A machine-hire firm rents out mini excavators of 1.5 to 4 t and wants a rotating log grapple to go with them. Its customers are tree surgeons, farmers and small foresters, who sort, load and stack logs up to 4 m long. Many are new to the work: they shove logs with the jaws shut, catch stumps with one jaw and skip the greasing. Units come back muddy and are pressure-washed. The firm's fitters must be able to renew worn joints without welding, and change the head for machines with another coupler.

The head must suit the CW05 quick coupler: two plates 175 mm apart and 225 mm over their outsides, with a hook seat 42 mm across and a rear slot 48 mm wide, 211 mm apart. The excavator gives two double-acting oil circuits: grip at 300 bar and 25 l/min on 12S cones, slew at 170 to 210 bar and 10 l/min on 10L cones. There is no electrical supply.

The firm will pay about €7,000, so a unit should cost under €3,800 to make, at 200 a year. The maker is an attachment builder with welding, machining, cutting, forming and painting in house, and suppliers of castings, forgings, gears, heat treatment, plating, mouldings and hydraulics.

| Need | Target |
|---|---|
| Payload | 500 kg |
| Closing force where the tips meet | 15 kN |
| Opening between tips | at least 950 mm |
| Smallest log held | 100 mm or less |
| Full closing time | at most 2.5 s |
| Slew | endless, 1,000 N m at 170 bar, 130°/s |
| Height with head, jaws shut | at most 850 mm |
| Mass | 160 kg |
| Loss of supply or a burst hose | jaws stay shut |

## Design

The payload is the mild load case. Even if the whole 500 kg log lay on one jaw's tips, 458 mm from the pivot, with the head tilted level, it would ask 4.9 kN × 0.458 m = 2.2 kN m. The hard cases come from the grapple's own oil: a full squeeze at 300 bar, and the same squeeze with one jaw caught on a stump while the other meets nothing. Hirers will do that, so I size pins, link and body for it.

**Two jaws from one thrust**

Closed shells would carry loose material, which nobody asks for, and would weigh more. I choose plate tines, four on one jaw and three on the other, so that they pass between each other. The jaws are 450 and 330 mm wide over their tines. Each tine is 10 mm wear plate of 450 HB, set on a 48 × 10 tube with bent stiffeners between.

One cylinder per jaw is the obvious drive. Two of 63 bore would close in about 2.4 s, but they need two holding valves and more hoses, and the jaws would still need a link to keep in step. Price and mass both speak for one cylinder. It lies nearly level across the body, with its barrel on the three-tine jaw's pivot pin and its rod on a crank of the four-tine jaw. From the rod's pin a diagonal link runs to a pin below the opposite pivot. Both cranks are 96 mm, so the jaws swing 113° together.

The bore is boxed in from both sides. An 80 bore gives 5,027 mm² × 30 MPa = 151 kN. Over 160 mm of stroke that is 24 kJ, shared by two jaws over 1.97 rad: 6.1 kN m each on average, or 15 kN at the tips where they meet, 399 mm below the pivots. A 63 bore would average 9.5 kN. A 100 bore would take 3.0 s to close. The 80 takes 804 cm³ and 1.9 s.

The link pulls up to 93 kN in an even grip and about 175 kN if the three-tine jaw alone is caught. Beside the drive pin's bush 2 × 12 mm of its 25 mm plate is left, so 175 kN makes 292 MPa there even without help from the welded boss, and I cut it from wear plate too. The pivot pins are 45 mm. Held at the inner ends of its bushes, the one under the barrel's eye sees 4.5 kN m and 500 MPa, against a yield of about 650 for 42CrMo4; its fatigue must be worked out. A 40 mm pin would reach 710.

The rod and the link load the four-tine jaw's two drive levers in opposite senses, so the sleeve between them is a real torque tube, 58 × 5.5. With the three-tine jaw alone caught it comes to an estimated 336 MPa, close to the 355 at which S355 yields. So it is of S690, for 690 / 336 = 2.1 against yield, and is welded with filler to match. The three-tine jaw is driven from one side only; its stiffeners are 6 mm, where the other jaw has 4.

The body is two 10 mm wear plates with saw teeth along their lower edges, against which the tines press the log. With the four-tine jaw alone caught, the link is slack and the cylinder's thrust pulls the pivots apart. Even if half of it went through the front plate, the 89 mm deep section under the motor notch would see 75 kN / 890 mm² plus bending over 27.5 mm: about 240 MPa. The rear plate lies nearer the cylinder and takes more; the stress under its hand hole, where 85 mm is left, is still to be calculated.

**Turning without end, and giving way**

Endless turning needs a ring, a drive and an oil swivel. A worm drive would hold position by itself, but a log that strikes a tree could not turn it back, and the blow would go into the teeth. I take a spur pinion on a slewing ring with outside teeth, and a cross-port relief at 210 bar that lets the motor slip.

A 100 cm³ orbital motor gives 1.59 N m per bar. With 15 teeth on 66 and 0.84 for losses, the ring gets 1,000 N m at 170 bar and 1,235 at 210. A 4 m, 500 kg log has 667 kg m² about its middle, so 1,000 N m brings it to 130°/s in 1.5 s. At 210 bar the tooth force is 1,235 / 0.132 = 9.4 kN, or 10 kN on the shaft with the pressure angle. That calls for the needle-bearing motor, rated for 12 kN. But in a blow the losses add to the oil's own 11.9 kN, so it needs stronger bearings or a lower relief setting.

A motor on the axis would have to be stacked on the swivel and would add its 143 mm; shut, the grapple would then be over 900 mm high. So it hangs beside the ring, under a tongue of the base plate, inside a guard box. The swivel has four passages and stands in the open pedestal. Its case is fixed to the head, and two loose-fitting keepers turn its spindle with the body, so the ring alone carries load.

**Plate, pins and bought units**

At 200 a year, cast jaws would need patterns, and a casting is no match for 450 HB plate at the tips. Nearly everything structural is therefore laser-cut and welded, with preheat for the wear plate. Bores and ring seats are machined after welding, because welding moves them. Pins are turned, induction hardened, ground and chromed, and run in pressed-in hardened bushes that a fitter can change. Ring, motor, relief block, cylinder, holding valve, seals and hoses are bought.

The head is a separate weldment on eight M14 bolts, so another coupler needs only another head.

The barrel rocks by less than 6° through the whole stroke, so its hoses hardly move. Two DN8 hoses loop from the swivel along the rear plate to the holding valve, laid at a radius of 70 mm where 55 is allowed. Two DN6 hoses go to the relief block at 75, where 50 is allowed.

Assembly starts with the painted weldments. Bushes go in, then the four-tine jaw with link and cylinder, then the other jaw, each on its pivot pin with shims. The valve is bolted to the barrel. The rotator is built on the bench with its motor, swivel and hoses, lowered on and held by four M16 screws. The grip hoses are then joined through a hand hole in the rear plate. The head goes on last. Grease nipples serve the pivots, link, cylinder eyes, pinion and raceway.

**What holds and what does not**

- Payload: met on grip, with 3.6 kN m in the weakest position against 2.2 needed. The welded jaws are to be load tested.
- Closing force: not shown. The 16.7 kN where the tips meet, against 15, leaves out friction in pins and seals, which must be worked out; to be tested.
- Opening: met against 950, 1,100 mm between tip centres and 1,090 between their inner corners.
- Smallest log: met against 100 mm. Shut, the jaws leave a pocket of 71 mm, so a log of 80 is clamped before the cylinder bottoms.
- Closing time: met, 1.9 s against 2.5.
- Slew: endless. The 1,000 N m rests on the assumed 0.84, and 10 l/min gives 136°/s before leakage, which must stay below 4.7%. Both must be worked out from the motor's curves, then tested. If the torque falls short, the motor must be larger; for that, or if the speed falls short, the buyer must be asked for more oil.
- Height: met, 766 mm shut against 850. Open it is 846, and in mid-swing the tips hang another 135 lower.
- Mass: missed. Head 32, pedestal and swivel 26, ring housing and motor 31, body 25, cylinder and link 17, and jaws 29 and 24 make about 184 kg. On a 1.5 t machine that comes off the useful lift. So 24 kg must come out. The head's adapter plate and the pedestal's plates weigh only about 28 kg together, so body and jaws must get thinner plate too; how thin each may be, and whether that is enough, has to be worked out. The hook plates stay at 25 mm, which the coupler sets.
- Jaws shut without supply: met in layout, since the valve locks the barrel's base at the cylinder; leakage is to be tested.
- Coupler, oil connections, joints renewable without welding and changeable head: met, with plates 175 mm apart and 225 over both, seat 42 and slot 48, 211 apart, 12S and 10L studs, pressed bushes and eight bolts.
- Shoving with the jaws shut: open; the push on tines, pivots and ring has to be worked out.
- Mud, washing and skipped greasing: not met yet. The pivots have no seals, and need them and a wear test.
- Cost: not costed, so the €3,800 stays open until it is. The single cylinder, plate without tooling and bought units serve it.

Some weak spots can't stay. The rear drive lever's lap seam on its tine is the one to inspect in service, at an estimated 325 MPa. A crack there could drop a log, so the seam must be longer, by an amount worked out for repeated squeezes. With the three-tine jaw alone caught, a small spot under the link lug's claw may yield. The claw must reach further, by a length to be worked out. The welds of the sleeve between the drive levers fill only 4 mm of its 5.5 mm wall, so their own stress has still to be worked out. There is no slew brake, only trapped oil, so a log may creep round on a slope and crush someone. Grapple rotators commonly hold this way, and a brake on the motor would add to the oil's grip in a blow, when the bearings have nothing to spare. So a warning plate on the body, under the screws of the hand hole's cover, and the hirer's instructions tell everyone to keep out of the log's reach, and the driver to lay it down before leaving the cab. The hazard remains: the creep's speed must be worked out, and the buyer asked whether trapped oil will do.

To the buyer: the model that follows doesn't yet have the thinner plate, the pivots' seals, the cure for the load on the motor's bearings, the longer seam on the rear drive lever or the longer claw. All of them must be in, and the stress in the sleeve's welds and the other open sums worked out, before we release the grapple for hire.

design.py (build123d, millimetres) builds the pieces and their assembly, and ends with product, the parts list, where each made piece names the folder of its shop programs. Its other words: bodies: what moves as one, the first standing still; joins: how the copies of a body hold; joints: a tree, each at 0 in the pose drawn; stops: copies that meet at the end of a range; loops: pins that close a linkage; couples: gears, screws, belts and cables; cables: drawn only; order: each copy with the way it comes from, and how far; show: about six seconds of the product at work; stands: false if it is held, hung or bolted down; mounted: what a wall, door or bench holds; part_of: the larger machine; carries: the load of its use; yearly: how many are made in a year; spec: the ratings, loads, sizes and flows of such a product; drives: what moves each axis; tools: tool points with their payload. Part 1 of 3:

FILE: design.py
"""Rotating seven-tine log grapple for excavators of 1.5 to 4 t, with a bolted hook head."""

import math

from build123d import *


def polar(radius, angle):
    return radius * math.cos(math.radians(angle)), radius * math.sin(math.radians(angle))


# ---- Catalogue sizes of small bought parts
GREASE_NIPPLE_D = 6  # thread, major diameter
GREASE_NIPPLE_DEEP = 5.5  # length of the thread
STRAIGHT_NIPPLE = {"across": 7, "body": 3, "angle": 0, "knee": 3, "foot": 0}  # its hexagon; the head's lean, the height of its knee, and on to its foot
ANGLED_NIPPLE = {"across": 9, "body": 8, "angle": 45, "knee": 4.5, "foot": 5}
GREASE_NIPPLE_HEAD = 6.5  # diameter of the head's bead, which the coupler grips
BONDED_SEAL_ID = 17.28  # inside of the rubber lip
BONDED_SEAL_OD = 23.8  # outside
BONDED_SEAL_T = 2.03  # thickness of the steel ring
BONDED_SEAL_WEB = 19.63  # inside of the steel ring
BONDED_SEAL_LIP = 0.3  # the lip stands out by this on each side, free
SMALL_SEAL_ID = 13.74  # inside of the rubber lip
SMALL_SEAL_OD = 20.57  # outside
SMALL_SEAL_T = 2.03  # thickness of the steel ring
SMALL_SEAL_WEB = 16.2  # inside of the steel ring
SMALL_SEAL_LIP = 0.3  # the lip stands out by this on each side, free
EXTERNAL_CIRCLIP_T = 2  # ring thickness
EXTERNAL_CIRCLIP_LUG = 7.3  # height of the lugs, across the ring
EXTERNAL_CIRCLIP_B = 5.6  # ring's width opposite the gap
EXTERNAL_CIRCLIP_HOLE = 2.5  # plier holes
EXTERNAL_CIRCLIP_WIDE = 5.0  # width of a lug, along the ring
EXTERNAL_CIRCLIP_GROOVE = 55  # groove diameter
EXTERNAL_CIRCLIP_GAP = 6.3  # gap between the lugs, fitted
SPLIT_PIN_OPENED_D = 3.7  # diameter over both legs
SPLIT_PIN_OPENED_L = 40  # length from the eye's foot to the end of the short leg
SPLIT_PIN_OPENED_C = 7.4  # width of the eye
SPLIT_PIN_OPENED_B = 8  # height of the eye
SPLIT_PIN_OPENED_A = 4  # the long leg beyond the short one
SPLIT_PIN_OPENED_PIN = 25.4  # straight length between eye and legs, in the castle nut's slots
SPLIT_PIN_OPENED_OPEN = 60  # angle by which each leg is bent
RIVET_D = 3  # shank and drilled hole
RIVET_L = 6  # length under the head
RIVET_OVER = 3.2  # diameter over the ridges beside the grooves, before it is driven
RIVET_DK = 5.2  # head diameter
RIVET_K = 1.8  # head height
RIVET_C = 0.9  # length of the tapered tip

# ---- Axes and linkage. A jaw's sizes run outward and upward from its pivot.
OPENING = 1100
PIVOT_X, PIVOT_Z = 225, 323
HEAD_TURN = 2
CRANK = 96  # both jaws have the same crank, so that they close in step; shut, they leave a pocket of 71, so that the teeth bite a log of 80
DRIVE_ANGLE, LINK_ANGLE = 153, -54  # of the drive pin on the wide jaw, and of the link pin on the narrow jaw
DRIVE_AT, LINK_AT = polar(CRANK, DRIVE_ANGLE), polar(CRANK, LINK_ANGLE)
PIVOT_D, DRIVE_D, LINK_D, PIN_PLAY = 45, 40, 50, 0.1  # the pins
PIVOT_FLOAT, DRIVE_FLOAT = 2, 1  # a pin is longer than its welded fork by its float, so that nut or screw clamps on the pin alone
LEAD = 1  # lead-in chamfer of bores and pins
UNDERCUT = (0.5, 1, 3)  # depth and root radius, floor and width of the groove where a ground face meets a shoulder
SLIP = 0.15  # gap where one welded piece passes through another

# ---- Jaws
TINE_T, TINE_ROOT_R, TINE_TIP = 10, 39, 10
WIDE_W, NARROW_W = 450, 330
TINE_BACK_LEAN = 6
TINE_BACK = [(215, 3), (327, -178)]  # where the arcs of the back meet
TINE_THROAT = (226, -138)  # where the two arcs of the gripping edge meet
TINE_BELLY, TINE_HEEL = (276, -220), (73, -42)
TUBE_AT, TUBE_D, TUBE_WALL, TUBE_PROUD = (80, 9), 48, 10, 7
STIFFENER_CORNER, STIFFENER_REACH, STIFFENER_ANGLE = 18, 110, -20
WIDE_STIFFENER_T, NARROW_STIFFENER_T = 4, 6  # the narrow jaw is driven from one side, and its spine carries that torque across
VENT_D, VENT_AT = 4, 75  # in a stiffener's lower leg
NARROW_VENT = 115  # from a narrow stiffener's end, clear of the link lever's seam
LEVER_T, LEVER_RING_R, LEVER_HUB_R, LEVER_EYE_R, LEVER_LOBE_R = 20, 36, 35, 35, 43
LEVER_SWEEP_R, WAIST_R = 170, 35
DRIVE_HUB_R = 50  # under the pivot, where the rear drive lever bends by 9.5 kN m
EAR_T, EAR_Y = 12, 133
LUG_T = 10
TOE_AT, TOE_DEPTH = 80, 10  # the link lever runs on under the stiffener, so that a long seam takes its torque
CLAW_DEPTH, CLAW_BLEND_R, NOSE_GAP = 22, 60, 1  # the lug can be welded from one side only, and reaches on round the stiffener's nose
SLEEVE_D, SLEEVE_WALL = 52, 2.5  # the short sleeve, a spacer
LONG_SLEEVE_D, LONG_SLEEVE_WALL = 58, 5.5  # the rod and the link turn the drive levers against each other, and so twist it
STOP_W, STOP_T, STOP_L, STOP_PLAY = 15, 10, 40, 0.5
SIDE_PLAY = 1  # between pieces that turn side by side on a pin
NARROW_PITCH = (NARROW_W - TINE_T) / 2
LEVER_OUT = 74  # outer faces of the levers; the inner tines of the wide jaw lie against them
LEVER_IN = LEVER_OUT - LEVER_T
WIDE_OUT_GAP = WIDE_W / 2 - 2 * TINE_T - LEVER_OUT
NARROW_GAP = NARROW_PITCH - TINE_T
EAR_OUT = EAR_Y + EAR_T

# ---- Link, pins and bushes
LINK_T, LINK_W, LINK_NECK_R, LINK_BOSS_D, WELD_BEVEL = 25, 26, 60, 70, 4  # it pulls 93 kN in an even grip, and 175 kN on one jaw
LINK_BOSS_EYE_R, LINK_EYE_R, LINK_FLAT = 36, 44, 24
LINK_NIPPLE_WALL, NIPPLE_TAPPED = 28, 8  # the plain eye's nipple stands on its upper shoulder, clear of the logs, where the leg is widest
LINK_BOSS_BORE, LINK_BORE, BOSS_BORE, BUSH_TIGHT = 48, 60, 55, 0.08
PIVOT_BUSH_L, LINK_BUSH_PROUD, BUSH_FLANGE_D, BUSH_FLANGE_T = 50, 0.5, 66, 2.5  # the long link bush's ends take the side thrust
SHIM_D, SHIM_T, SHIM_PLAY = 70, 2, 0.5  # shims of 0.5 to 4 are picked to suit the welded jaw and body
PIN_HEAD_T, PIVOT_HEAD_D, PIVOT_FLAT, DRIVE_HEAD_D, DRIVE_FLAT, LINK_PIN_FLAT = 10, 60, 23.5, 56, 21, 17  # each flat bears on a pin stop
PIVOT_THREAD, PIVOT_PITCH, PIVOT_TAIL, PIVOT_RELIEF = 20, 1.5, 27, (17.6, 4)
PIVOT_WASHER_D, PIVOT_WASHER_T, SPLIT_HOLE = 52, 6, 4
CASTLE_AF, CASTLE_HEX, CASTLE_H, CASTLE_CROWN, CASTLE_SLOT = 30, 10, 16, 28, 4.5  # DIN 979 M20
CAP_D, CAP_T, CAP_SCREW = 52, 8, (10, 25)
NIPPLE_D, NIPPLE_WELL_D, NIPPLE_WELL = GREASE_NIPPLE_D, 16, 5  # DIN 71412 M6, sunk in a well
SPLIT_AT = PIVOT_WASHER_T + CASTLE_HEX + CASTLE_SLOT / 2  # from the pin's shoulder

# ---- Grip cylinder, along its own axis from the base eye
CYL_BORE, CYL_ROD, CYL_STROKE, CYL_OD = 80, 40, 160, 92
BASE_EYE_D, ROD_EYE_D, CYL_EYE_W, CYL_BACK, CYL_FLOOR, CYL_PISTON, CYL_FRONT = 74, 68, 44, 42, 62, 44, 318
CYL_PORTS = [(66, 51), (258, 54)]  # along, and height of the port's face
VALVE_FROM, VALVE_TO, VALVE_FRONT, VALVE_REAR, VALVE_H, VALVE_PORTS = 50, 146, 14, 36, 24, (88, 130)
BANJO_NECK, BANJO_SOCKET, PIPE_D, PIPE_WALL = 26, 10, 12, 2.5
CYL_Y = LEVER_IN - SIDE_PLAY - CYL_EYE_W / 2
LINK_Y = -LEVER_IN + SIDE_PLAY + LINK_T  # the link's inner face
LINK_BOSS_L = CYL_Y - CYL_EYE_W / 2 - SIDE_PLAY - LINK_Y
LINK_NIPPLE_Z = LINK_BOSS_L - 12
LINK_BUSH_L = LINK_T + LINK_BOSS_L + 2 * LINK_BUSH_PROUD
LUG_Y = LINK_Y + SIDE_PLAY + LUG_T  # the lug's inner face
SHORT_SLEEVE_L = CYL_Y - CYL_EYE_W / 2 - SIDE_PLAY - LUG_Y
PIVOT_PIN_L, DRIVE_PIN_L = 2 * EAR_OUT + PIVOT_FLOAT, 2 * LEVER_OUT + DRIVE_FLOAT
LINK_PIN_L, LINK_PIN_PROUD = LEVER_OUT + LUG_Y - STOP_PLAY, STOP_T + STOP_PLAY  # inside and outside the lever's face
DRIVE_X, DRIVE_Z = -PIVOT_X - DRIVE_AT[0], PIVOT_Z + DRIVE_AT[1]
LINK_X, LINK_Z = PIVOT_X + LINK_AT[0], PIVOT_Z + LINK_AT[1]
CYL_CLOSED = math.hypot(PIVOT_X - DRIVE_X, DRIVE_Z - PIVOT_Z)
LINK_L = math.hypot(LINK_X - DRIVE_X, LINK_Z - DRIVE_Z)

# ---- Body
BODY_TOP, SIDE_T, SIDE_Y = 506, 10, 117
SHOULDER_X, SLOPE = 147, 62  # the sloped ends of the side plates
SIDE_CHIN = [(200, 289), (168, 259)]  # clears the jaw's tube when shut
SIDE_EYE_R, SIDE_BLEND_R = 48, 12  # the plate goes all round each pivot, behind the ear
TEETH, TOOTH_PITCH, TOOTH_TIP_Z, TOOTH_H = 13, 23, 238, 13
MOTOR_NOTCH = [(75, 398), (34, 340)]  # half width and floor
HAND_HOLE_AT, HAND_HOLE = (97, 376), (120, 80, 24)  # in the rear plate, over the nuts of the grip hoses
COVER, COVER_T, COVER_SCREWS, BUTTON_SCREW = (156, 116, 16), 3, (128, 88), (8, 16)
WARNING_T = 1  # the warning plate lies on the cover, under the same screws
BOSS_D, BOSS_SPIGOT, BOSS_WELL, BOSS_NIPPLE_Z, BOSS_NIPPLE_ANGLE = 74, 70, 3.5, 21, 55
BOSS_Y = LEVER_OUT + 3  # the levers stay clear of the bosses, and the shims alone guide the jaw
BOSS_L = EAR_Y - SHIM_PLAY - SHIM_T - BUSH_FLANGE_T - BOSS_Y
BOSS_SHOULDER = SIDE_Y - SIDE_T / 2 - BOSS_Y
PIVOT_BUSH_Z = BOSS_L + BUSH_FLANGE_T - PIVOT_BUSH_L
BLOCK_W, BLOCK_H, BLOCK_X, CORNER_X, CORNER_SCREW, CORNER_TAPPED, LOCK_WASHER_T = 32, 30, 110, 127, (16, 35), 23, 3.5
SIDE_TOP = BODY_TOP - 1  # the rotator bears on the four faced blocks alone
HOOD_T, HOOD_W, HOOD_L, HOOD_BAR, HOOD_LEG, HOOD_DROP = 6, 248, 58, 28, 23, 5
BELLY_T, BELLY_Z, BELLY_X = 4, 256, (-125, 45)
GUARD_T, GUARD_W, GUARD_Y, GUARD_Z, GUARD_BEND_R, STRIP_SIDE = 4, 168, 230, 298, 10, 8
DRAIN_D = 12  # in the guard's floor
SIDE_OUT = SIDE_Y + SIDE_T / 2
GUARD_DEPTH, GUARD_H = GUARD_Y - SIDE_OUT, SIDE_TOP - GUARD_Z

# ---- Rotator
BASE_T, BASE_SIDE, TONGUE_W, TONGUE_Y = 12, 300, 174, 234
SEAT_D, SEAT_DEPTH = 204, 1  # the slewing ring's seat, faced after welding
TAP_RELIEF = (13, 6.5)  # in the base plate, behind the motor's threads: diameter and depth
DRUM_D, DRUM_T, DRUM_H, DRUM_WINDOW, DRUM_WINDOW_H = 290, 6, 53, 30, 39
LOBE_R, LOBE_T, LOBE_H, LID_T = 55, 5, 40, 4
SHIELD_D, SHIELD_L, SHIELD_PROUD, SHIELD_WELL, SHIELD_Z, SHIELD_ANGLE = 25, 26, 19, 12, 21, 197
MODULE, PINION_TEETH, RING_TEETH, SHIFT, BACKLASH = 4, 15, 66, 0.3, 0.25
GEAR_Z, GEAR_W, PINION_HUB_D, PINION_HUB_L = 4, 28, 40, 15
RING_H, RING_BORE, BALLS, BALL_CIRCLE, BALL_D, BALL_Z, INNER_H = 56, 150, 36, 200, 14, 28, 43
SEAL_ID, SEAL_OD, SEAL_H = 250, 280, 15
OUTER_SCREWS, OUTER_R, RING_SCREW, RING_WASHER_T = 16, 114, (10, 30), 2.5
RACE_PORT_D, RACE_PORT_ANGLE = 4, 3.5 * 360 / OUTER_SCREWS  # the raceway's grease port, between two screws at the rear
INNER_SCREWS, INNER_R, DOWEL = 12, 86, (8, 20)
PAD_T, PAD_L, PAD_W, PAD_BORE, PINION_WAY = 14, 146, 104, 82.55, 84
MOTOR_SPIGOT, MOTOR_BOLTS, MOTOR_SHAFT, MOTOR_FLANGE_T, MOTOR_SCREW = 82.5, 106.4, 25, 16, (12, 30)  # SAE A two-bolt face
MOTOR_SIDE, MOTOR_PORT_Y, MOTOR_NECK, MOTOR_L, MOTOR_SHAFT_L = 86, 48, 92, 143, 56
KEY_W, KEY_H, KEY_L, KEY_SUNK, KEY_Z = 8, 7, 32, 4, 37  # DIN 6885
END_WASHER_D, END_WASHER_T, END_SCREW = 36, 6, (8, 20)
RELIEF_W, RELIEF_T, RELIEF_H, RELIEF_Z, RELIEF_PORTS, RELIEF_SCREWS, RELIEF_SCREW = 56, 48, 68, -59, 28, (40, 54), (8, 60)
RELIEF_OUTLET_Z = (12, 37)  # in its underside, from the motor's face
KEYWAY_R = MOTOR_SHAFT / 2 + KEY_H - KEY_SUNK + 0.3
DECK = BODY_TOP + BASE_T
RING_Z = DECK - SEAT_DEPTH
MOTOR_Y = -MODULE * (PINION_TEETH + RING_TEETH) / 2
MOTOR_Z = BODY_TOP - PAD_T
PINION_Z = RING_Z + GEAR_Z - PINION_HUB_L
INNER_DOWELS = [polar(INNER_R, a + 180 / INNER_SCREWS) for a in (0, 180)]
OUTER_DOWELS = [polar(OUTER_R, a + 180 / OUTER_SCREWS) for a in (0, 180)]

# ---- Pedestal and head
FLANGE_T, FLANGE_W, FLANGE_L, FLANGE_R = 10, 222, 306, 150
FLANGE_FACED_D, FLANGE_STOCK = 310, 2  # its underside is faced after welding; the corners take the clamps and keep their stock
UPRIGHT_T, UPRIGHT_W, UPRIGHT_H, UPRIGHT_AT, UPRIGHT_ANGLE = 10, 76, 82, (96, 101), 54
TOP_T, TOP_L = 15, 286
TOP_OPENING, DRIVER_HOLE = 204, 13
ADAPTER_T, HEAD_W, HEAD_L = 20, 280, 354
HEAD_BOLT, BOLT_ROW, BOLT_INNER, BOLT_OUTER, WASHER_T = (14, 60), 125, 46, 118, 2.5
HOOK_T, HOOK_GAP = 25, 175  # CW05 quick coupler
HOOK_SEAT, HOOK_SLOT = (-123, 103, 21), (88, 108, 24)  # CW05 seats: along, height, radius
HOOK_HEEL, HOOK_SCOOP = (173, 46, 4), (174, 80, 28)  # the coupler's wedge enters the scoop
HOOK_LUG = [(172, 112, 3), (140, 114, 16), (121, 126, 8)]
HOOK_SHOULDER, HOOK_LOBE, HOOK_RAMP = (51, 106, 11), (5, 76, 62), (-110, 158, 77)
HOOK_BEAK = [(-112, 131, 7), (-124, 127, 18), (-135, 104, 42)]
HOOK_EYE = (1, 93, 70, 45)  # along, height, length, width
HOOK_NOTCH = (34, 25, 8)  # over a bolt's nut: width, height, radius
CROSS_T, CROSS_H = 10, 64
EYE_T, EYE_OUT, EYE_H, EYE_BAR, EYE_Y, EYE_Z = 15, 37, 82, 20, 160, 39
EMBLEM_T, EMBLEM_W, EMBLEM_H, EMBLEM_Z = 6, 78, 54, 18
TYPE_PLATE, TYPE_PLATE_T, TYPE_PLATE_Y, RIVET_EDGE = (108, 56), 1, -54, 4
RIVET_HOLE = RIVET_L + 1  # its depth
FLANGE_Z = RING_Z + RING_H
CASE_Z = FLANGE_Z + FLANGE_T
TOP_Z = CASE_Z + UPRIGHT_H
HOOK_Z = TOP_Z + TOP_T + ADAPTER_T
INNER_BOLTS = [(x, y) for x in (-BOLT_INNER, BOLT_INNER) for y in (-BOLT_ROW, BOLT_ROW)]
OUTER_BOLTS = [(x, y) for x in (-BOLT_OUTER, BOLT_OUTER) for y in (-BOLT_ROW, BOLT_ROW)]
RIVETS = [(a * (TYPE_PLATE[0] / 2 - RIVET_EDGE), TYPE_PLATE_Y + b * (TYPE_PLATE[1] / 2 - RIVET_EDGE)) for a in (-1, 1) for b in (-1, 1)]

# ---- Swivel. Heights in the case count from its seat on the flange.
CASE_D, CASE_H, CASE_EDGE = 120, 85, 2
CASE_TURN = -180 / OUTER_SCREWS  # the excavator's hoses pass between the ring's screws
CASE_SPIGOT, CASE_SPIGOT_L, CASE_PLAY, CASE_SCREW_R, CASE_TAPPED, SMALL_SCREW = 80, 11, 0.06, 49, 14, (8, 20)
SPINDLE_D, SPINDLE_PLAY, SPINDLE_FOOT_D, SPINDLE_Z, SPINDLE_TOP = 60, 0.04, 70, 494, 675
CASE_BORE = SPINDLE_D + 0.2  # the guide rings stand 0.1 proud of it, so that the spindle never meets the iron
GROOVE_PITCH, FIRST_GROOVE, OIL_GROOVE, SEAL_GROOVE, GUIDE_GROOVE = 16, 17, (66, 5), (71, 4.2), (63, 4)  # diameter, width
PASSAGE_R, PASSAGE_D, CROSS_D, FEED_D, PLUG_D, PLUG_L = 21, 9, 6.5, 6.5, 10, 8
WAIST_D, WAIST_RAMP = 58.5, 2  # each cross hole opens in a waist of the spindle, so that no edge meets a seal
NOSE_D, NOSE_CONE = 58, 3  # the nose and its circlip groove pass the seals freely, and a cone of 18 degrees opens them
THRUST_D, THRUST_T, CLIP_GROOVE = 75, 1.5, (EXTERNAL_CIRCLIP_GROOVE, 2.15)  # DIN 471, 58
KEEPER_T, KEEPER_W, KEEPER_L, KEEPER_FLAT, KEEPER_PLAY, KEEPER_SCREWS = 8, 26, 94, 30, 0.5, (43, 35)
PORT_FLAT = 2  # depth of the spot faces round the ports
OIL_Z = [FIRST_GROOVE + k * GROOVE_PITCH for k in range(4)]
SEAL_Z = [FIRST_GROOVE + (k - 0.5) * GROOVE_PITCH for k in range(5)]
GUIDE_Z = [-4, CASE_H - 5]
SPINDLE_L = SPINDLE_TOP - SPINDLE_Z
SPINDLE_FOOT_L = CASE_Z - CASE_SPIGOT_L - 0.3 - SPINDLE_Z
CLIP_Z = CASE_Z + CASE_H + THRUST_T
FLAT_L = BODY_TOP + 3 - SPINDLE_Z  # the keepers' flats end above them, so that the spindle takes no weight
FEED_DEPTH = (CASE_D - OIL_GROOVE[0]) / 2 - PORT_FLAT + 0.5

# ---- Fittings to ISO 8434-1: grip G3/8 to 12S, slew G1/4 to 10L
# The hoses are EN 857 2SC and bend as SAE 100R16 allows, to R55 in DN8 and R50 in DN6; "bend" is the radius at which they are laid.
GRIP = {"name": "G3/8", "port": 16.66, "drill": 15.25, "spot": 28, "hex": 22, "cone": 20, "nut": 24, "bore": 8, "hose": 15, "bend": 70, "bar": 300,
        "tube": 12, "tube_in": 7.5, "eye": 28, "eye_bore": 17, "eye_h": 18, "seal": BONDED_SEAL_T}
SLEW = {"name": "G1/4", "port": 13.16, "drill": 11.8, "spot": 25, "hex": 19, "cone": 16, "nut": 19, "bore": 7, "hose": 13, "bend": 75, "bar": 210,
        "tube": 10, "tube_in": 7, "eye": 24, "eye_bore": 13.5, "eye_h": 16, "seal": SMALL_SEAL_T}
PORT_PITCH, CONE_PITCH, STUD_L, CONE_L, BANJO_THREAD = 1.337, 1.5, 11, 10, 10
PORT_TAPPED, PORT_DRILLED = 13.5, 16
STUD_H, ELBOW_H, ELBOW_L, NUT_L, HOSE_END_L = 21, 28, 28, 17, 44
ELBOW_HEADING = -52  # against the barrel: the grip hoses come up to the valve between barrel and rear plate
GRIP_HEADING = 135  # of both grip hoses at the swivel: they reach the rear plate before they pass the drive pin's head
GRIP_HOSES = [(64, (-101, 105, 348), 50), (78, (-118, 106, 321), 73)]  # their corners: out from the swivel, at the bottom, and back from the valve
SLEW_HOSES = [(120, 138), (132, 118)]
# Each passage: its fittings, its groove, the side of its port in the case, its place in the spindle and the heading of its hose
PASSAGES = [(SLEW, OIL_Z[0], 180, -55, 23), (GRIP, OIL_Z[1], 0, 125, GRIP_HEADING), (SLEW, OIL_Z[2], 180, 35, 29), (GRIP, OIL_Z[3], 0, 215, GRIP_HEADING)]

COARSE = {6: 1, 8: 1.25, 10: 1.5, 12: 1.75, 16: 2}
CLEAR = {8: 9, 10: 11, 12: 13.5, 14: 15.5, 16: 17.5}
TAP_DRILL = {6: 5, 8: 6.8, 10: 8.5, 12: 10.2, 16: 14}
SUNK_HEAD = 2.24  # of an ISO 10642 screw, in diameters
BOTTOM = (Align.CENTER, Align.CENTER, Align.MIN)
HANGING = (Align.CENTER, Align.CENTER, Align.MAX)


# ---- Shared shapes
def outline(nodes):
    """A sketch whose edge runs anticlockwise round circles (x, y, r): r > 0 bulges, r < 0 is a hollow, (x, y) is a corner.
    A bare number is a hollow blend of that radius between its neighbours."""
    rings = [n if not isinstance(n, tuple) else (Vector(*n[:2]), n[2] if len(n) > 2 else 0) for n in nodes]
    for k, blend in enumerate(rings):
        if not isinstance(blend, tuple):
            (a, ra), (b, rb) = rings[k - 1], rings[(k + 1) % len(rings)]
            span = (b - a).length
            turn = math.degrees(math.acos(((ra + blend) ** 2 + span**2 - (rb + blend) ** 2) / (2 * (ra + blend) * span)))
            rings[k] = (a + (b - a).normalized().rotate(Axis.Z, -turn) * (ra + blend), -blend)
    runs = []
    for (a, ra), (b, rb) in zip(rings, rings[1:] + rings[:1]):
        lean = (ra - rb) / (b - a).length
        lean = math.copysign(1, lean) if abs(lean) > 1 - 1e-9 else lean
        out = (b - a).normalized().rotate(Axis.Z, -math.degrees(math.acos(lean)))
        runs.append((a + out * ra, b + out * rb, out))
    with BuildSketch() as sketch:
        with BuildLine():
            for k, (centre, r) in enumerate(rings):
                (_, arrive, before), (leave, reach, after) = runs[k - 1], runs[k]
                if r:
                    TangentArc(arrive, leave, tangent=before.rotate(Axis.Z, 90))
                if (reach - leave).length > 1e-6:
                    Line(leave, reach)
        make_face()
    return sketch.sketch


def turned(*points):
    """A solid of revolution about Z through (diameter, z) points."""
    with BuildPart() as part:
        with BuildSketch(Plane.XZ):
            with BuildLine():
                Polyline(*[(d / 2, z) for d, z in points], close=True)
            make_face()
        revolve(axis=Axis.Z)
    return part.part


def drilled(*steps, point=140):
    """A stepped blind hole down from z = 0: (diameter, depth) of each step; the last ends in the drill's point."""
    points, top = [(0, 0)], 0
    for d, depth in steps:
        points += [(d, -top), (d, -depth)]
        top = depth
    return turned(*points, (0, -top - steps[-1][0] / 2 / math.tan(math.radians(point / 2))))


def blind_thread(d, depth):
    return drilled((d, depth), (TAP_DRILL[d], depth + 1.5 * COARSE[d]))


def grease_way(wall, well=NIPPLE_WELL):
    """A nipple's well and its thread; the drill goes on through the rest of the wall."""
    return drilled((NIPPLE_WELL_D, well), (NIPPLE_D, well + NIPPLE_TAPPED), (TAP_DRILL[NIPPLE_D], wall + 4.5))


def undercut(d, z, way):
    """The groove in a ground diameter d at a shoulder z, as points from the shoulder onward."""
    depth, floor, width = UNDERCUT
    return [(d - 2 * depth, z), (d - 2 * depth, z + way * floor), (d, z + way * width)]


def undercut_root(part, d, z):
    return min(bore_edges(part, d - 2 * UNDERCUT[0]), key=lambda e: abs(e.center().Z - z))


def radial(radius, angle, z=0):
    """A place on a cylinder about Z, with its own z pointing outward."""
    return Rot(0, 0, angle) * Pos(radius, 0, z) * Rot(0, 90, 0)


def circle_of(radius, count, start=0):
    return [polar(radius, start + 360 * k / count) for k in range(count)]


def bore_edges(part, d):
    return [e for e in part.edges().filter_by(GeomType.CIRCLE) if abs(e.radius - d / 2) < 1e-4]


def plate(length, width, thickness, corner=0):
    with BuildPart() as part:
        with BuildSketch():
            RectangleRounded(length, width, corner) if corner else Rectangle(length, width)
        extrude(amount=thickness)
    return part.part


def tube(d, bore, length):
    with BuildPart() as part:
        Cylinder(d / 2, length, align=BOTTOM)
        Hole(bore / 2)
    return part.part


def channel(width, depth, thickness, radius):
    """The section of a bent U, its legs' ends at x = 0 and its back at x = depth."""
    with BuildSketch() as section:
        Rectangle(depth, width, align=(Align.MIN, Align.CENTER))
        fillet(section.vertices().group_by(Axis.X)[-1], radius + thickness)
        with BuildSketch(mode=Mode.SUBTRACT) as room:
            Rectangle(depth - thickness, width - 2 * thickness, align=(Align.MIN, Align.CENTER))
            fillet(room.vertices().group_by(Axis.X)[-1], radius)
    return section.sketch


def gear(teeth, shift, backlash):
    """Involute teeth of 20 degrees, one tooth on +x."""
    pitch, pressure = MODULE * teeth / 2, math.radians(20)
    base, tip, root = pitch * math.cos(pressure), pitch + MODULE * (1 + shift), pitch - MODULE * (1.25 - shift)
    involute = lambda r: math.tan(a := math.acos(min(base / r, 1))) - a
    thick = MODULE * (math.pi / 2 + 2 * shift * math.tan(pressure)) - backlash
    half = lambda r: math.degrees(thick / (2 * pitch) + involute(pitch) - involute(r))
    start = max(base, root)
    radii = [start + (tip - start) * f for f in ((0, 0.1, 0.3, 0.6, 1) if base > root else (0, 0.5, 1))]
    with BuildSketch() as sketch:
        with BuildLine():
            for k in range(teeth):
                middle, step = 360 * k / teeth, 360 / teeth
                for side in (-1, 1):
                    flank = [polar(r, middle + side * half(r)) for r in radii]
                    for i in range(0, len(flank) - 1, 2):
                        ThreePointArc(*flank[i : i + 3])
                    if base > root:
                        Line(polar(root, middle + side * half(start)), flank[0])
                ThreePointArc(*[polar(tip, middle + side * half(tip)) for side in (-1, 0, 1)])
                ThreePointArc(polar(root, middle + half(start)), polar(root, middle + step / 2), polar(root, middle + step - half(start)))
        make_face()
    return sketch.sketch


# ---- Hook head
def make_adapter_plate():
    with BuildPart() as part:
        with BuildSketch():
            RectangleRounded(HEAD_W, HEAD_L, 2)
            with Locations(*INNER_BOLTS, *OUTER_BOLTS):
                Circle(CLEAR[HEAD_BOLT[0]] / 2, mode=Mode.SUBTRACT)
        extrude(amount=ADAPTER_T)
        with Locations(*[(x, y, ADAPTER_T) for x, y in RIVETS]):
            add(drilled((RIVET_D, RIVET_HOLE), point=118), mode=Mode.SUBTRACT)
    return part.part


def hook_outline(stock):
    """From the foot over rear lug, slot, lobe and seat to the hook; stock is left in the hollows that the coupler bears on."""
    end, (notch_w, notch_h, notch_r) = HEAD_L / 2, HOOK_NOTCH
    hollow = lambda y, z, r: (y, z, -r)
    foot = []
    for y in (-BOLT_ROW, BOLT_ROW):
        foot += [(y - notch_w / 2, 0), *[hollow(y + s * (notch_w / 2 - notch_r), notch_h - notch_r, notch_r) for s in (-1, 1)], (y + notch_w / 2, 0)]
    slot, seat = (hollow(y, z, r - stock) for y, z, r in (HOOK_SLOT, HOOK_SEAT))
    return outline([(-end, 0), *foot, (end, 0), HOOK_HEEL, hollow(*HOOK_SCOOP), *HOOK_LUG, slot, HOOK_SHOULDER, HOOK_LOBE, hollow(*HOOK_RAMP), seat, *HOOK_BEAK])


def make_hook_plate(stock=0):
    with BuildPart() as part:
        with BuildSketch():
            add(hook_outline(stock))
            with Locations(HOOK_EYE[:2]):
                SlotOverall(*HOOK_EYE[2:], mode=Mode.SUBTRACT)
        extrude(amount=HOOK_T)
    return part.part


def make_head_cross_plate():
    return plate(HOOK_GAP, CROSS_H, CROSS_T)


def make_side_eye():
    with BuildPart() as part:
        with BuildSketch() as sketch:
            Rectangle(EYE_OUT, EYE_H, align=(Align.MIN, Align.CENTER))
            Rectangle(EYE_OUT - EYE_BAR, EYE_H - 2 * EYE_BAR, align=(Align.MIN, Align.CENTER), mode=Mode.SUBTRACT)
            fillet(sketch.vertices().group_by(Axis.X)[-1], 10)
            fillet(sketch.vertices().group_by(Axis.X)[1], 5)
        extrude(amount=EYE_T)
    return part.part


def make_emblem_plate():
    return plate(EMBLEM_W, EMBLEM_H, EMBLEM_T, 3)


def make_type_plate():
    with BuildPart() as part:
        with BuildSketch():
            with Locations((0, TYPE_PLATE_Y)):
                RectangleRounded(*TYPE_PLATE, 2)
            with Locations(*RIVETS):
                Circle(RIVET_OVER / 2 + 0.1, mode=Mode.SUBTRACT)
        extrude(amount=TYPE_PLATE_T)
    return part.part


# ---- Pedestal
CASE_SCREWS, RACE_PORT = circle_of(CASE_SCREW_R, 4, 45 + CASE_TURN), polar(OUTER_R, RACE_PORT_ANGLE)
DRIVER_HOLES = circle_of(OUTER_R - 1, OUTER_SCREWS)


def make_pedestal_plate():
    with BuildPart() as part:
        with BuildSketch():
            RectangleRounded(HEAD_W, TOP_L, 4)
            Circle(TOP_OPENING / 2, mode=Mode.SUBTRACT)  # the swivel goes in here
            with Locations(*INNER_BOLTS, *OUTER_BOLTS):
                Circle(CLEAR[HEAD_BOLT[0]] / 2, mode=Mode.SUBTRACT)
            with Locations(*DRIVER_HOLES):
                Circle(DRIVER_HOLE / 2, mode=Mode.SUBTRACT)  # a key reaches the ring's screws through these
        extrude(amount=TOP_T)
    return part.part


def make_upright():
    return plate(UPRIGHT_W, UPRIGHT_H, UPRIGHT_T)


def make_ring_flange():
    with BuildPart() as part:
        with BuildSketch(Plane.XY.offset(-FLANGE_STOCK)) as sketch:
            Rectangle(FLANGE_W, FLANGE_L)
            Circle(FLANGE_R)
            fillet([v for v in sketch.vertices() if abs(abs(v.X) - FLANGE_W / 2) < 1e-6 and abs(v.Y) < FLANGE_L / 2 - 1], 60)
            fillet([v for v in sketch.vertices() if abs(v.Y) > FLANGE_L / 2 - 1], 4)
            with Locations(*circle_of(OUTER_R, OUTER_SCREWS)):
                Circle(CLEAR[RING_SCREW[0]] / 2, mode=Mode.SUBTRACT)
            with Locations(*CASE_SCREWS):
                Circle(CLEAR[SMALL_SCREW[0]] / 2, mode=Mode.SUBTRACT)
            with Locations(RACE_PORT):
                Circle(NIPPLE_D / 2, mode=Mode.SUBTRACT)
            with Locations(*OUTER_DOWELS):
                Circle(DOWEL[0] / 2, mode=Mode.SUBTRACT)
            Circle(CASE_SPIGOT / 2, mode=Mode.SUBTRACT)
        extrude(amount=FLANGE_STOCK + FLANGE_T)
        Cylinder(FLANGE_FACED_D / 2, FLANGE_STOCK, align=HANGING, mode=Mode.SUBTRACT)
        chamfer(max(bore_edges(part, CASE_SPIGOT), key=lambda e: e.center().Z), LEAD)
    return part.part


# ---- Swivel
def make_swivel_case():
    foot, spigot = -CASE_SPIGOT_L, CASE_SPIGOT - CASE_PLAY
    with BuildPart() as part:
        add(turned((CASE_BORE + 2 * LEAD, foot), (spigot - 2 * LEAD, foot), (spigot, foot + LEAD), (spigot, 0), (CASE_D, 0), (CASE_D, CASE_H - CASE_EDGE),
                   (CASE_D - 2 * CASE_EDGE, CASE_H), (CASE_BORE, CASE_H), (CASE_BORE, foot + LEAD)))
        for (d, width), heights in ((OIL_GROOVE, OIL_Z), (SEAL_GROOVE, SEAL_Z), (GUIDE_GROOVE, GUIDE_Z)):
            with Locations(*[(0, 0, z) for z in heights]):
                Cylinder(d / 2, width, mode=Mode.SUBTRACT)
        for size, z, side, *_ in PASSAGES:
            with Locations(radial(CASE_D / 2 - PORT_FLAT, side, z)):
                Cylinder(size["spot"] / 2, PORT_FLAT, align=BOTTOM, mode=Mode.SUBTRACT)
                add(drilled((size["port"], PORT_TAPPED), (size["drill"], PORT_DRILLED)), mode=Mode.SUBTRACT)
                add(drilled((FEED_D, FEED_DEPTH)), mode=Mode.SUBTRACT)
        with Locations(*[Pos(x, y) * Rot(180, 0, 0) for x, y in circle_of(CASE_SCREW_R, 4, 45)]):
            add(blind_thread(SMALL_SCREW[0], CASE_TAPPED), mode=Mode.SUBTRACT)
    return part.part


def make_swivel_spindle():
    d, clip = SPINDLE_D - SPINDLE_PLAY, CLIP_Z - SPINDLE_Z
    waist = [(d, -CROSS_D / 2 - WAIST_RAMP), (WAIST_D, -CROSS_D / 2), (WAIST_D, CROSS_D / 2), (d, CROSS_D / 2 + WAIST_RAMP)]
    with BuildPart() as part:
        add(turned((0, 0), (SPINDLE_FOOT_D - 2 * LEAD, 0), (SPINDLE_FOOT_D, LEAD), (SPINDLE_FOOT_D, SPINDLE_FOOT_L), *undercut(d, SPINDLE_FOOT_L, 1),
                   *[(across, CASE_Z - SPINDLE_Z + z + along) for z in OIL_Z for across, along in waist], (d, clip - NOSE_CONE), (NOSE_D, clip), (CLIP_GROOVE[0], clip),
                   (CLIP_GROOVE[0], clip + CLIP_GROOVE[1]), (NOSE_D, clip + CLIP_GROOVE[1]), (NOSE_D, SPINDLE_L - LEAD / 2), (NOSE_D - LEAD, SPINDLE_L), (0, SPINDLE_L)))
        fillet(undercut_root(part, d, SPINDLE_FOOT_L), UNDERCUT[0])
        with Locations(*[Rot(0, 0, a) * Pos(KEEPER_FLAT, 0) for a in (0, 180)]):
            Box(SPINDLE_FOOT_D, SPINDLE_FOOT_D, FLAT_L, align=(Align.MIN, Align.CENTER, Align.MIN), mode=Mode.SUBTRACT)  # flats for the keepers
        for size, z, _, angle, _ in PASSAGES:
            with Locations(Pos(*polar(PASSAGE_R, angle))):
                Cylinder(PASSAGE_D / 2, SPINDLE_L, align=BOTTOM, mode=Mode.SUBTRACT)
                with Locations(Rot(180, 0, 0)):
                    add(drilled((size["port"], PORT_TAPPED), (size["drill"], PORT_DRILLED)), mode=Mode.SUBTRACT)
                with Locations((0, 0, SPINDLE_L)):
                    Cylinder(PLUG_D / 2, PLUG_L + 2, align=HANGING, mode=Mode.SUBTRACT)
            with Locations(radial(SPINDLE_D / 2, angle, CASE_Z + z - SPINDLE_Z)):
                add(drilled((CROSS_D, SPINDLE_D / 2 - PASSAGE_R)), mode=Mode.SUBTRACT)
    return part.part


def make_swivel_keeper():
    with BuildPart() as part:
        with BuildSketch():
            with Locations((KEEPER_FLAT + KEEPER_PLAY + KEEPER_W / 2, 0)):
                RectangleRounded(KEEPER_W, KEEPER_L, 4)
            with Locations(*[(KEEPER_SCREWS[0], s * KEEPER_SCREWS[1]) for s in (-1, 1)]):
                Circle(CLEAR[BUTTON_SCREW[0]] / 2, mode=Mode.SUBTRACT)
        extrude(amount=KEEPER_T)
    return part.part


# ---- Ring housing
CORNERS = [(x, y) for x in (-CORNER_X, CORNER_X) for y in (-SIDE_Y, SIDE_Y)]
KEEPER_HOLES = [(a * KEEPER_SCREWS[0], b * KEEPER_SCREWS[1]) for a in (-1, 1) for b in (-1, 1)]
MOTOR_HOLES = [(x, y + MOTOR_Y) for x, y in circle_of(MOTOR_BOLTS / 2, 2)]
LOBE_HALF = math.degrees(math.acos((((DRUM_D / 2 + SLIP) ** 2 - MOTOR_Y**2 - LOBE_R**2) / (-2 * MOTOR_Y * LOBE_R))))  # each way from the front


def make_base_plate():
    with BuildPart() as part:
        with BuildSketch() as sketch:
            Rectangle(BASE_SIDE, BASE_SIDE)
            Rectangle(TONGUE_W, TONGUE_Y, align=(Align.CENTER, Align.MAX))
            fillet(sketch.vertices().sort_by_distance((0, 0))[:2], 16)
            fillet([v for v in sketch.vertices() if abs(v.X) > BASE_SIDE / 2 - 1 or v.Y < 1 - TONGUE_Y], 6)
            with Locations(*CORNERS):
                Circle(CLEAR[CORNER_SCREW[0]] / 2, mode=Mode.SUBTRACT)
            with Locations(*circle_of(INNER_R, INNER_SCREWS)):
                Circle(CLEAR[RING_SCREW[0]] / 2, mode=Mode.SUBTRACT)
            with Locations(*INNER_DOWELS):
                Circle(DOWEL[0] / 2, mode=Mode.SUBTRACT)
            with Locations(*KEEPER_HOLES):
                Circle(BUTTON_SCREW[0] / 2, mode=Mode.SUBTRACT)
            with Locations((0, MOTOR_Y)):
                Circle(PINION_WAY / 2, mode=Mode.SUBTRACT)
            Circle(SPINDLE_FOOT_D / 2 + 1, mode=Mode.SUBTRACT)
        extrude(amount=BASE_T)
        with Locations((0, 0, BASE_T)):
            Cylinder(SEAT_D / 2, SEAT_DEPTH, align=HANGING, mode=Mode.SUBTRACT)
        with Locations(*[Pos(*p) * Rot(180, 0, 0) for p in MOTOR_HOLES]):
            add(drilled(TAP_RELIEF, point=118), mode=Mode.SUBTRACT)
    return part.part


def make_drum():
    with BuildPart() as part:
        add(tube(DRUM_D, DRUM_D - 2 * DRUM_T, DRUM_H))
        with Locations((0, 0, DRUM_H)):
            Cylinder(SEAL_OD / 2, SEAL_H, align=HANGING, mode=Mode.SUBTRACT)  # seat of the lip seal
        chamfer(max(bore_edges(part, SEAL_OD), key=lambda e: e.center().Z), LEAD)
        with BuildSketch():
            Polygon((0, 0), *[polar(DRUM_D, -90 + s * DRUM_WINDOW / 2) for s in (-1, 1)], align=None)
        extrude(amount=DRUM_WINDOW_H, mode=Mode.SUBTRACT)  # the pinion reaches through here
    return part.part


def make_lobe_wall():
    with BuildPart() as part:
        with BuildSketch(Plane.XZ.rotated((0, 0, -90 - LOBE_HALF))):
            with Locations((LOBE_R - LOBE_T, 0)):
                Rectangle(LOBE_T, LOBE_H, align=Align.MIN)
        revolve(axis=Axis.Z, revolution_arc=2 * LOBE_HALF)
        with Locations(radial(LOBE_R, SHIELD_ANGLE, SHIELD_Z)):
            Cylinder(SHIELD_D / 2, 2 * LOBE_T, align=HANGING, mode=Mode.SUBTRACT)
    return part.part


def make_lobe_lid():
    with BuildPart() as part:
        with BuildSketch():
            Circle(LOBE_R)
            with Locations((0, -MOTOR_Y)):
                Circle(DRUM_D / 2 + SLIP, mode=Mode.SUBTRACT)
        extrude(amount=LID_T)
    return part.part


def make_nipple_shield():
    d, floor = SHIELD_D - SLIP, SHIELD_L - SHIELD_WELL
    return turned((NIPPLE_D, 0), (d, 0), (d, SHIELD_L - LEAD), (d - 2 * LEAD, SHIELD_L), (NIPPLE_WELL_D, SHIELD_L), (NIPPLE_WELL_D, floor), (NIPPLE_D, floor))


def make_motor_pad():
    with BuildPart() as part:
        with BuildSketch():
            RectangleRounded(PAD_L, PAD_W, 25)
            Circle(PAD_BORE / 2, mode=Mode.SUBTRACT)
            with Locations(*circle_of(MOTOR_BOLTS / 2, 2)):
                Circle(MOTOR_SCREW[0] / 2, mode=Mode.SUBTRACT)
        extrude(amount=PAD_T)
        chamfer(min(bore_edges(part, PAD_BORE), key=lambda e: e.center().Z), LEAD)
    return part.part


def make_pinion():
    with BuildPart() as part:
        Cylinder(PINION_HUB_D / 2, PINION_HUB_L, align=BOTTOM)
        with BuildSketch(Plane.XY.offset(PINION_HUB_L)):
            add(gear(PINION_TEETH, SHIFT, BACKLASH))
        extrude(amount=GEAR_W)
        Hole(MOTOR_SHAFT / 2)
        chamfer(min(bore_edges(part, MOTOR_SHAFT), key=lambda e: e.center().Z), LEAD)
        Box(KEYWAY_R, KEY_W, PINION_HUB_L + GEAR_W, align=(Align.MIN, Align.CENTER, Align.MIN), mode=Mode.SUBTRACT)
    return part.part


def sunk_washer(d, thickness, screw):
    """A thick washer for an ISO 10642 screw."""
    head = SUNK_HEAD * screw
    return turned((CLEAR[screw], 0), (d, 0), (d, thickness - LEAD), (d - 2 * LEAD, thickness), (head, thickness), (CLEAR[screw], thickness - (head - CLEAR[screw]) / 2))


def make_pinion_washer():
    return sunk_washer(END_WASHER_D, END_WASHER_T, END_SCREW[0])


# ---- Body
def slope_x(z):
    return SHOULDER_X + (BODY_TOP - z) / math.tan(math.radians(SLOPE))


COVER_HOLES = [(a * COVER_SCREWS[0] / 2, b * COVER_SCREWS[1] / 2) for a in (-1, 1) for b in (-1, 1)]


def side_outline():
    seat, pivot = BODY_TOP - BLOCK_H, Vector(PIVOT_X, PIVOT_Z)
    teeth = [(k * TOOTH_PITCH / 2, TOOTH_TIP_Z + k % 2 * TOOTH_H) for k in range(TEETH)]
    with BuildSketch() as sketch:
        Polygon(*teeth, *SIDE_CHIN[::-1], (slope_x(PIVOT_Z), PIVOT_Z), (slope_x(seat), seat), (BLOCK_X, seat), (BLOCK_X, SIDE_TOP), (0, SIDE_TOP), align=None)
        with Locations(pivot):
            Circle(SIDE_EYE_R)
        fillet([v for v in sketch.vertices() if abs((Vector(v) - pivot).length - SIDE_EYE_R) < 1e-4 and v.X < PIVOT_X], SIDE_BLEND_R)
        with Locations(pivot):
            Circle(BOSS_SPIGOT / 2 + SLIP, mode=Mode.SUBTRACT)
        mirror(about=Plane.YZ)
    return sketch.sketch


def make_front_side_plate():
    with BuildPart() as part:
        with BuildSketch():
            add(side_outline())
            for half, floor in MOTOR_NOTCH:
                with Locations((0, floor)):
                    RectangleRounded(2 * half, BODY_TOP, SIDE_BLEND_R, align=(Align.CENTER, Align.MIN), mode=Mode.SUBTRACT)
        extrude(amount=SIDE_T)
    return part.part


def make_rear_side_plate():
    with BuildPart() as part:
        with BuildSketch():
            add(side_outline())
            with Locations(HAND_HOLE_AT):
                RectangleRounded(*HAND_HOLE, mode=Mode.SUBTRACT)
                with Locations(*COVER_HOLES):
                    Circle(BUTTON_SCREW[0] / 2, mode=Mode.SUBTRACT)
        extrude(amount=SIDE_T)
    return part.part


def make_hand_hole_cover():
    with BuildPart() as part:
        with BuildSketch():
            RectangleRounded(*COVER)
            with Locations(*COVER_HOLES):
                Circle(CLEAR[BUTTON_SCREW[0]] / 2, mode=Mode.SUBTRACT)
        extrude(amount=COVER_T)
    return part.part


def make_warning_plate():
    """It tells everyone to keep out of the log's reach, and the driver to lay the log down before leaving the cab."""
    with BuildPart() as part:
        with BuildSketch():
            RectangleRounded(*COVER)
            with Locations(*COVER_HOLES):
                Circle(CLEAR[BUTTON_SCREW[0]] / 2, mode=Mode.SUBTRACT)
        extrude(amount=WARNING_T)
    return part.part


def make_pivot_boss():
    with BuildPart() as part:
        add(turned((BOSS_BORE, 0), (BOSS_D - 2 * LEAD, 0), (BOSS_D, LEAD), (BOSS_D, BOSS_SHOULDER), (BOSS_SPIGOT, BOSS_SHOULDER), (BOSS_SPIGOT, BOSS_L - LEAD),
                   (BOSS_SPIGOT - 2 * LEAD, BOSS_L), (BOSS_BORE + 2 * LEAD, BOSS_L), (BOSS_BORE, BOSS_L - LEAD)))
        with Locations(radial(BOSS_D / 2, 0, BOSS_NIPPLE_Z)):
            add(grease_way((BOSS_D - BOSS_BORE) / 2, BOSS_WELL), mode=Mode.SUBTRACT)
    return part.part


def make_corner_block():
    with BuildPart() as part:
        with BuildSketch(Plane.XZ):
            Polygon((BLOCK_X - CORNER_X, 0), (BLOCK_X - CORNER_X, -BLOCK_H), (slope_x(BODY_TOP - BLOCK_H) - CORNER_X, -BLOCK_H), (SHOULDER_X - CORNER_X, 0), align=None)
        extrude(amount=BLOCK_W / 2, both=True)
        add(blind_thread(CORNER_SCREW[0], CORNER_TAPPED), mode=Mode.SUBTRACT)
    return part.part


def make_hood():
    with BuildPart() as part:
        with BuildSketch():
            Rectangle(HOOD_L, HOOD_W, align=(Align.MIN, Align.CENTER))
            with Locations((HOOD_BAR, 0)):
                RectangleRounded(HOOD_L, HOOD_W - 2 * HOOD_LEG, 6, align=(Align.MIN, Align.CENTER), mode=Mode.SUBTRACT)
        extrude(amount=HOOD_T)
    return part.part


def make_belly_plate():
    return plate(BELLY_X[1] - BELLY_X[0], 2 * SIDE_Y - SIDE_T, BELLY_T)


def make_guard_wall():
    with BuildPart() as part:
        extrude(channel(GUARD_W, GUARD_DEPTH, GUARD_T, GUARD_BEND_R), amount=GUARD_H)
    return part.part


def make_guard_floor():
    with BuildPart() as part:
        with BuildSketch() as sketch:
            Rectangle(GUARD_DEPTH + 2, GUARD_W + 4, align=(Align.MIN, Align.CENTER))
            fillet(sketch.vertices().group_by(Axis.X)[-1], GUARD_BEND_R + GUARD_T + 2)
            with Locations((GUARD_DEPTH / 2, 0)):
                Circle(DRAIN_D / 2, mode=Mode.SUBTRACT)
        extrude(amount=GUARD_T)
    return part.part


def make_guard_strip():
    return plate(STRIP_SIDE, STRIP_SIDE, GUARD_H)


# ---- Jaws
def make_tine():
    tube_at, tip = Vector(TUBE_AT), Vector(OPENING / 2 - PIVOT_X, -PIVOT_Z)
    crown = tube_at + Vector(polar(TINE_ROOT_R, 90 - TINE_BACK_LEAN))
    heel = Vector(TINE_HEEL) - tube_at
    nape = tube_at + heel.normalized().rotate(Axis.Z, -math.degrees(math.acos(TINE_ROOT_R / heel.length))) * TINE_ROOT_R
    with BuildPart() as part:
        with BuildSketch():
            with BuildLine():
                way, at = Vector(polar(1, -TINE_BACK_LEAN)), crown
                for point in (*TINE_BACK, tip + Vector(TINE_TIP / 2, 0)):
                    way, at = TangentArc(at, point, tangent=way) % 1, point
                Line(at, tip - Vector(TINE_TIP / 2, 0))
                edge = ThreePointArc(tip - Vector(TINE_TIP / 2, 0), TINE_BELLY, TINE_THROAT)
                TangentArc(TINE_THROAT, TINE_HEEL, tangent=edge % 1)
                back = Line(TINE_HEEL, nape)
                TangentArc(nape, crown, tangent=back % 1)
            make_face()
            with Locations(TUBE_AT):
                Circle(TUBE_D / 2 + SLIP, mode=Mode.SUBTRACT)
        extrude(amount=TINE_T)
    return part.part


def make_wide_tube():
    return tube(TUBE_D, TUBE_D - 2 * TUBE_WALL, WIDE_W + 2 * TUBE_PROUD)


def make_narrow_tube():
    return tube(TUBE_D, TUBE_D - 2 * TUBE_WALL, NARROW_W + 2 * TUBE_PROUD)


def stiffener_foot(thickness):
    """Where its legs meet the tube."""
    return math.sqrt((TUBE_D / 2) ** 2 - (TUBE_D / 2 - thickness) ** 2)

def stiffener(length, thickness, vent=None):
    with BuildPart() as part:
        extrude(channel(TUBE_D, STIFFENER_REACH - stiffener_foot(thickness), thickness, STIFFENER_CORNER - thickness), amount=length)
        with Locations(Pos(VENT_AT, 0, vent or length / 2) * Rot(90, 0, 0)):
            Cylinder(VENT_D / 2, TUBE_D, align=BOTTOM, mode=Mode.SUBTRACT)
    return part.part


def make_outer_stiffener():
    return stiffener(WIDE_OUT_GAP, WIDE_STIFFENER_T)


def make_middle_stiffener():
    return stiffener(2 * LEVER_OUT, WIDE_STIFFENER_T)


def make_narrow_stiffener():
    return stiffener(NARROW_GAP, NARROW_STIFFENER_T, NARROW_VENT)


RING_NODE, HUB_NODE = (*TUBE_AT, LEVER_RING_R), (0, 0, LEVER_HUB_R)


def lever(nodes, thickness, crank=None):
    """A plate that straddles a jaw's tube and stiffener, bored for the pivot pin and for a crank's pin (place, diameter)."""
    pins = [((0, 0), PIVOT_D), *([crank] if crank else [])]
    with BuildSketch() as slot:
        Rectangle(STIFFENER_REACH + NOSE_GAP, TUBE_D + 2 * SLIP, align=(Align.MIN, Align.CENTER))
        fillet(slot.vertices().group_by(Axis.X)[-1], STIFFENER_CORNER)
        Circle(TUBE_D / 2 + SLIP)
    with BuildPart() as part:
        with BuildSketch():
            add(outline(nodes))
            with Locations(Pos(*TUBE_AT) * Rot(0, 0, STIFFENER_ANGLE)):
                add(slot.sketch, mode=Mode.SUBTRACT)
            for at, d in pins:
                with Locations(at):
                    Circle(d / 2, mode=Mode.SUBTRACT)
        extrude(amount=thickness)
        chamfer([e for _, d in pins for e in bore_edges(part, d) if e.center().Z > 0], LEAD)
    return part.part


def make_drive_lever():
    return lever([RING_NODE, LEVER_SWEEP_R, (*DRIVE_AT, LEVER_EYE_R), (0, 0, DRIVE_HUB_R)], LEVER_T, (DRIVE_AT, DRIVE_D))


def spine_node(along, across=0, r=0):
    """A node of an outline, placed from the tube's centre along the stiffener and across it."""
    at = Vector(TUBE_AT) + Vector(along, across).rotate(Axis.Z, STIFFENER_ANGLE)
    return at.X, at.Y, r


LINK_CRANK, SLOT_NODE = [RING_NODE, WAIST_R, HUB_NODE, (*LINK_AT, LEVER_LOBE_R)], spine_node(TUBE_D)
LINK_LEVER = [*LINK_CRANK, WAIST_R, spine_node(TOE_AT, -TUBE_D / 2, TOE_DEPTH), SLOT_NODE]
CLAW = [spine_node(STIFFENER_REACH - inward, STIFFENER_CORNER - TUBE_D / 2, CLAW_DEPTH + inward) for inward in (STIFFENER_CORNER, 0)]  # round the nose's lower corner, and its tip
LINK_LUG = [*LINK_CRANK, CLAW_BLEND_R, *CLAW, SLOT_NODE]
HINGE_LEVER = [RING_NODE, WAIST_R, HUB_NODE, WAIST_R]


def make_link_lever():
    return lever(LINK_LEVER, LEVER_T, (LINK_AT, LINK_D))


def make_link_lug():
    return lever(LINK_LUG, LUG_T, (LINK_AT, LINK_D))


def make_hinge_lever():
    return lever(HINGE_LEVER, LEVER_T)


def make_ear():
    return lever(HINGE_LEVER, EAR_T)


def make_long_sleeve():
    with BuildPart() as part:
        add(tube(LONG_SLEEVE_D, LONG_SLEEVE_D - 2 * LONG_SLEEVE_WALL, 2 * LEVER_IN))
        chamfer(bore_edges(part, LONG_SLEEVE_D), WELD_BEVEL)  # the welds to the levers fill these, and stand 2 proud at most, for the link passes over one
    return part.part


def make_short_sleeve():
    return tube(SLEEVE_D, SLEEVE_D - 2 * SLEEVE_WALL, SHORT_SLEEVE_L)


def make_pin_stop():
    return plate(STOP_W, STOP_T, STOP_L)


# ---- Link and pins
def link_outline():
    with BuildSketch() as sketch:
        Rectangle(LINK_L, LINK_W, align=(Align.MIN, Align.CENTER))
        Circle(LINK_BOSS_EYE_R)
        with Locations((LINK_L - LINK_FLAT / 2, 0)):
            SlotCenterToCenter(LINK_FLAT, 2 * LINK_EYE_R)
        fillet([v for v in sketch.vertices() if abs(abs(v.Y) - LINK_W / 2) < 1e-6], LINK_NECK_R)
        Circle(LINK_BOSS_BORE / 2, mode=Mode.SUBTRACT)
        with Locations((LINK_L, 0)):
            Circle(LINK_BORE / 2, mode=Mode.SUBTRACT)
    return sketch.sketch


LINK_WELL = Pos(LINK_L - LINK_FLAT, 0) * radial(LINK_EYE_R, 90, LINK_T / 2)


def make_link():
    with BuildPart() as part:
        extrude(link_outline(), amount=LINK_T)
        chamfer([e for d in (LINK_BOSS_BORE, LINK_BORE) for e in bore_edges(part, d) if e.center().Z > 0], LEAD)
        with Locations(LINK_WELL):
            add(grease_way(LINK_NIPPLE_WALL), mode=Mode.SUBTRACT)
    return part.part


def make_link_boss():
    with BuildPart() as part:
        add(tube(LINK_BOSS_D, LINK_BOSS_BORE, LINK_BOSS_L))
        chamfer(max(bore_edges(part, LINK_BOSS_D), key=lambda e: e.center().Z), LEAD)
        chamfer(min(bore_edges(part, LINK_BOSS_D), key=lambda e: e.center().Z), WELD_BEVEL)  # the weld to the link fills this
        with Locations(radial(LINK_BOSS_D / 2, 0, LINK_NIPPLE_Z)):
            add(grease_way((LINK_BOSS_D - LINK_BOSS_BORE) / 2), mode=Mode.SUBTRACT)
    return part.part


def make_pivot_pin():
    d, end, (relief_d, relief_l) = PIVOT_D - PIN_PLAY, -PIVOT_PIN_L - PIVOT_TAIL, PIVOT_RELIEF
    with BuildPart() as part:
        add(turned((0, PIN_HEAD_T), (PIVOT_HEAD_D - 2 * LEAD, PIN_HEAD_T), (PIVOT_HEAD_D, PIN_HEAD_T - LEAD), (PIVOT_HEAD_D, 0), *undercut(d, 0, -1), (d, LEAD - PIVOT_PIN_L),
                   (d - 2 * LEAD, -PIVOT_PIN_L), (relief_d, -PIVOT_PIN_L), (relief_d, -PIVOT_PIN_L - relief_l), (PIVOT_THREAD, -PIVOT_PIN_L - relief_l),
                   (PIVOT_THREAD, end + LEAD), (PIVOT_THREAD - 2 * LEAD, end), (0, end)))
        fillet(undercut_root(part, d, 0), UNDERCUT[0])
        with Locations((PIVOT_FLAT, 0)):
            Box(PIVOT_HEAD_D, PIVOT_HEAD_D, PIN_HEAD_T, align=(Align.MIN, Align.CENTER, Align.MIN), mode=Mode.SUBTRACT)  # bears on the pin stop
        with Locations(radial(0, 0, -PIVOT_PIN_L - SPLIT_AT)):
            Cylinder(SPLIT_HOLE / 2, PIVOT_D, mode=Mode.SUBTRACT)
    return part.part


def make_pivot_washer():
    return turned((PIVOT_THREAD + 1, 0), (PIVOT_WASHER_D, 0), (PIVOT_WASHER_D, PIVOT_WASHER_T - LEAD), (PIVOT_WASHER_D - 2 * LEAD, PIVOT_WASHER_T), (PIVOT_THREAD + 1, PIVOT_WASHER_T))


CAP_TAPPED = CAP_SCREW[1] - CAP_T + 3


def make_drive_pin():
    d = DRIVE_D - PIN_PLAY
    with BuildPart() as part:
        add(turned((0, PIN_HEAD_T), (DRIVE_HEAD_D - 2 * LEAD, PIN_HEAD_T), (DRIVE_HEAD_D, PIN_HEAD_T - LEAD), (DRIVE_HEAD_D, 0), *undercut(d, 0, -1),
                   (d, LEAD - DRIVE_PIN_L), (d - 2 * LEAD, -DRIVE_PIN_L), (0, -DRIVE_PIN_L)))
        fillet(undercut_root(part, d, 0), UNDERCUT[0])
        with Locations((DRIVE_FLAT, 0)):
            Box(DRIVE_HEAD_D, DRIVE_HEAD_D, PIN_HEAD_T, align=(Align.MIN, Align.CENTER, Align.MIN), mode=Mode.SUBTRACT)  # bears on the pin stop
        with Locations(Pos(0, 0, -DRIVE_PIN_L) * Rot(180, 0, 0)):
            add(blind_thread(CAP_SCREW[0], CAP_TAPPED), mode=Mode.SUBTRACT)
    return part.part


def make_link_pin():
    """It has no head, for the barrel passes its inner end: the pin stop lies between the flat's shoulder and the cap."""
    d = LINK_D - PIN_PLAY
    with BuildPart() as part:
        add(turned((0, LINK_PIN_PROUD), (d - 2 * LEAD, LINK_PIN_PROUD), (d, LINK_PIN_PROUD - LEAD), (d, LEAD - LINK_PIN_L), (d - 2 * LEAD, -LINK_PIN_L), (0, -LINK_PIN_L)))
        with Locations((LINK_PIN_FLAT, 0, -STOP_PLAY)):
            Box(LINK_D, LINK_D, LINK_PIN_PROUD + STOP_PLAY, align=(Align.MIN, Align.CENTER, Align.MIN), mode=Mode.SUBTRACT)
        with Locations((0, 0, LINK_PIN_PROUD)):
            add(blind_thread(CAP_SCREW[0], CAP_TAPPED), mode=Mode.SUBTRACT)
    return part.part


def make_pin_cap():
    return sunk_washer(CAP_D, CAP_T, CAP_SCREW[0])


# ---- Bought units
def raceway():
    with BuildPart() as part:
        with Locations((0, 0, BALL_Z)):
            Torus(BALL_CIRCLE / 2, BALL_D / 2)
    return part.part
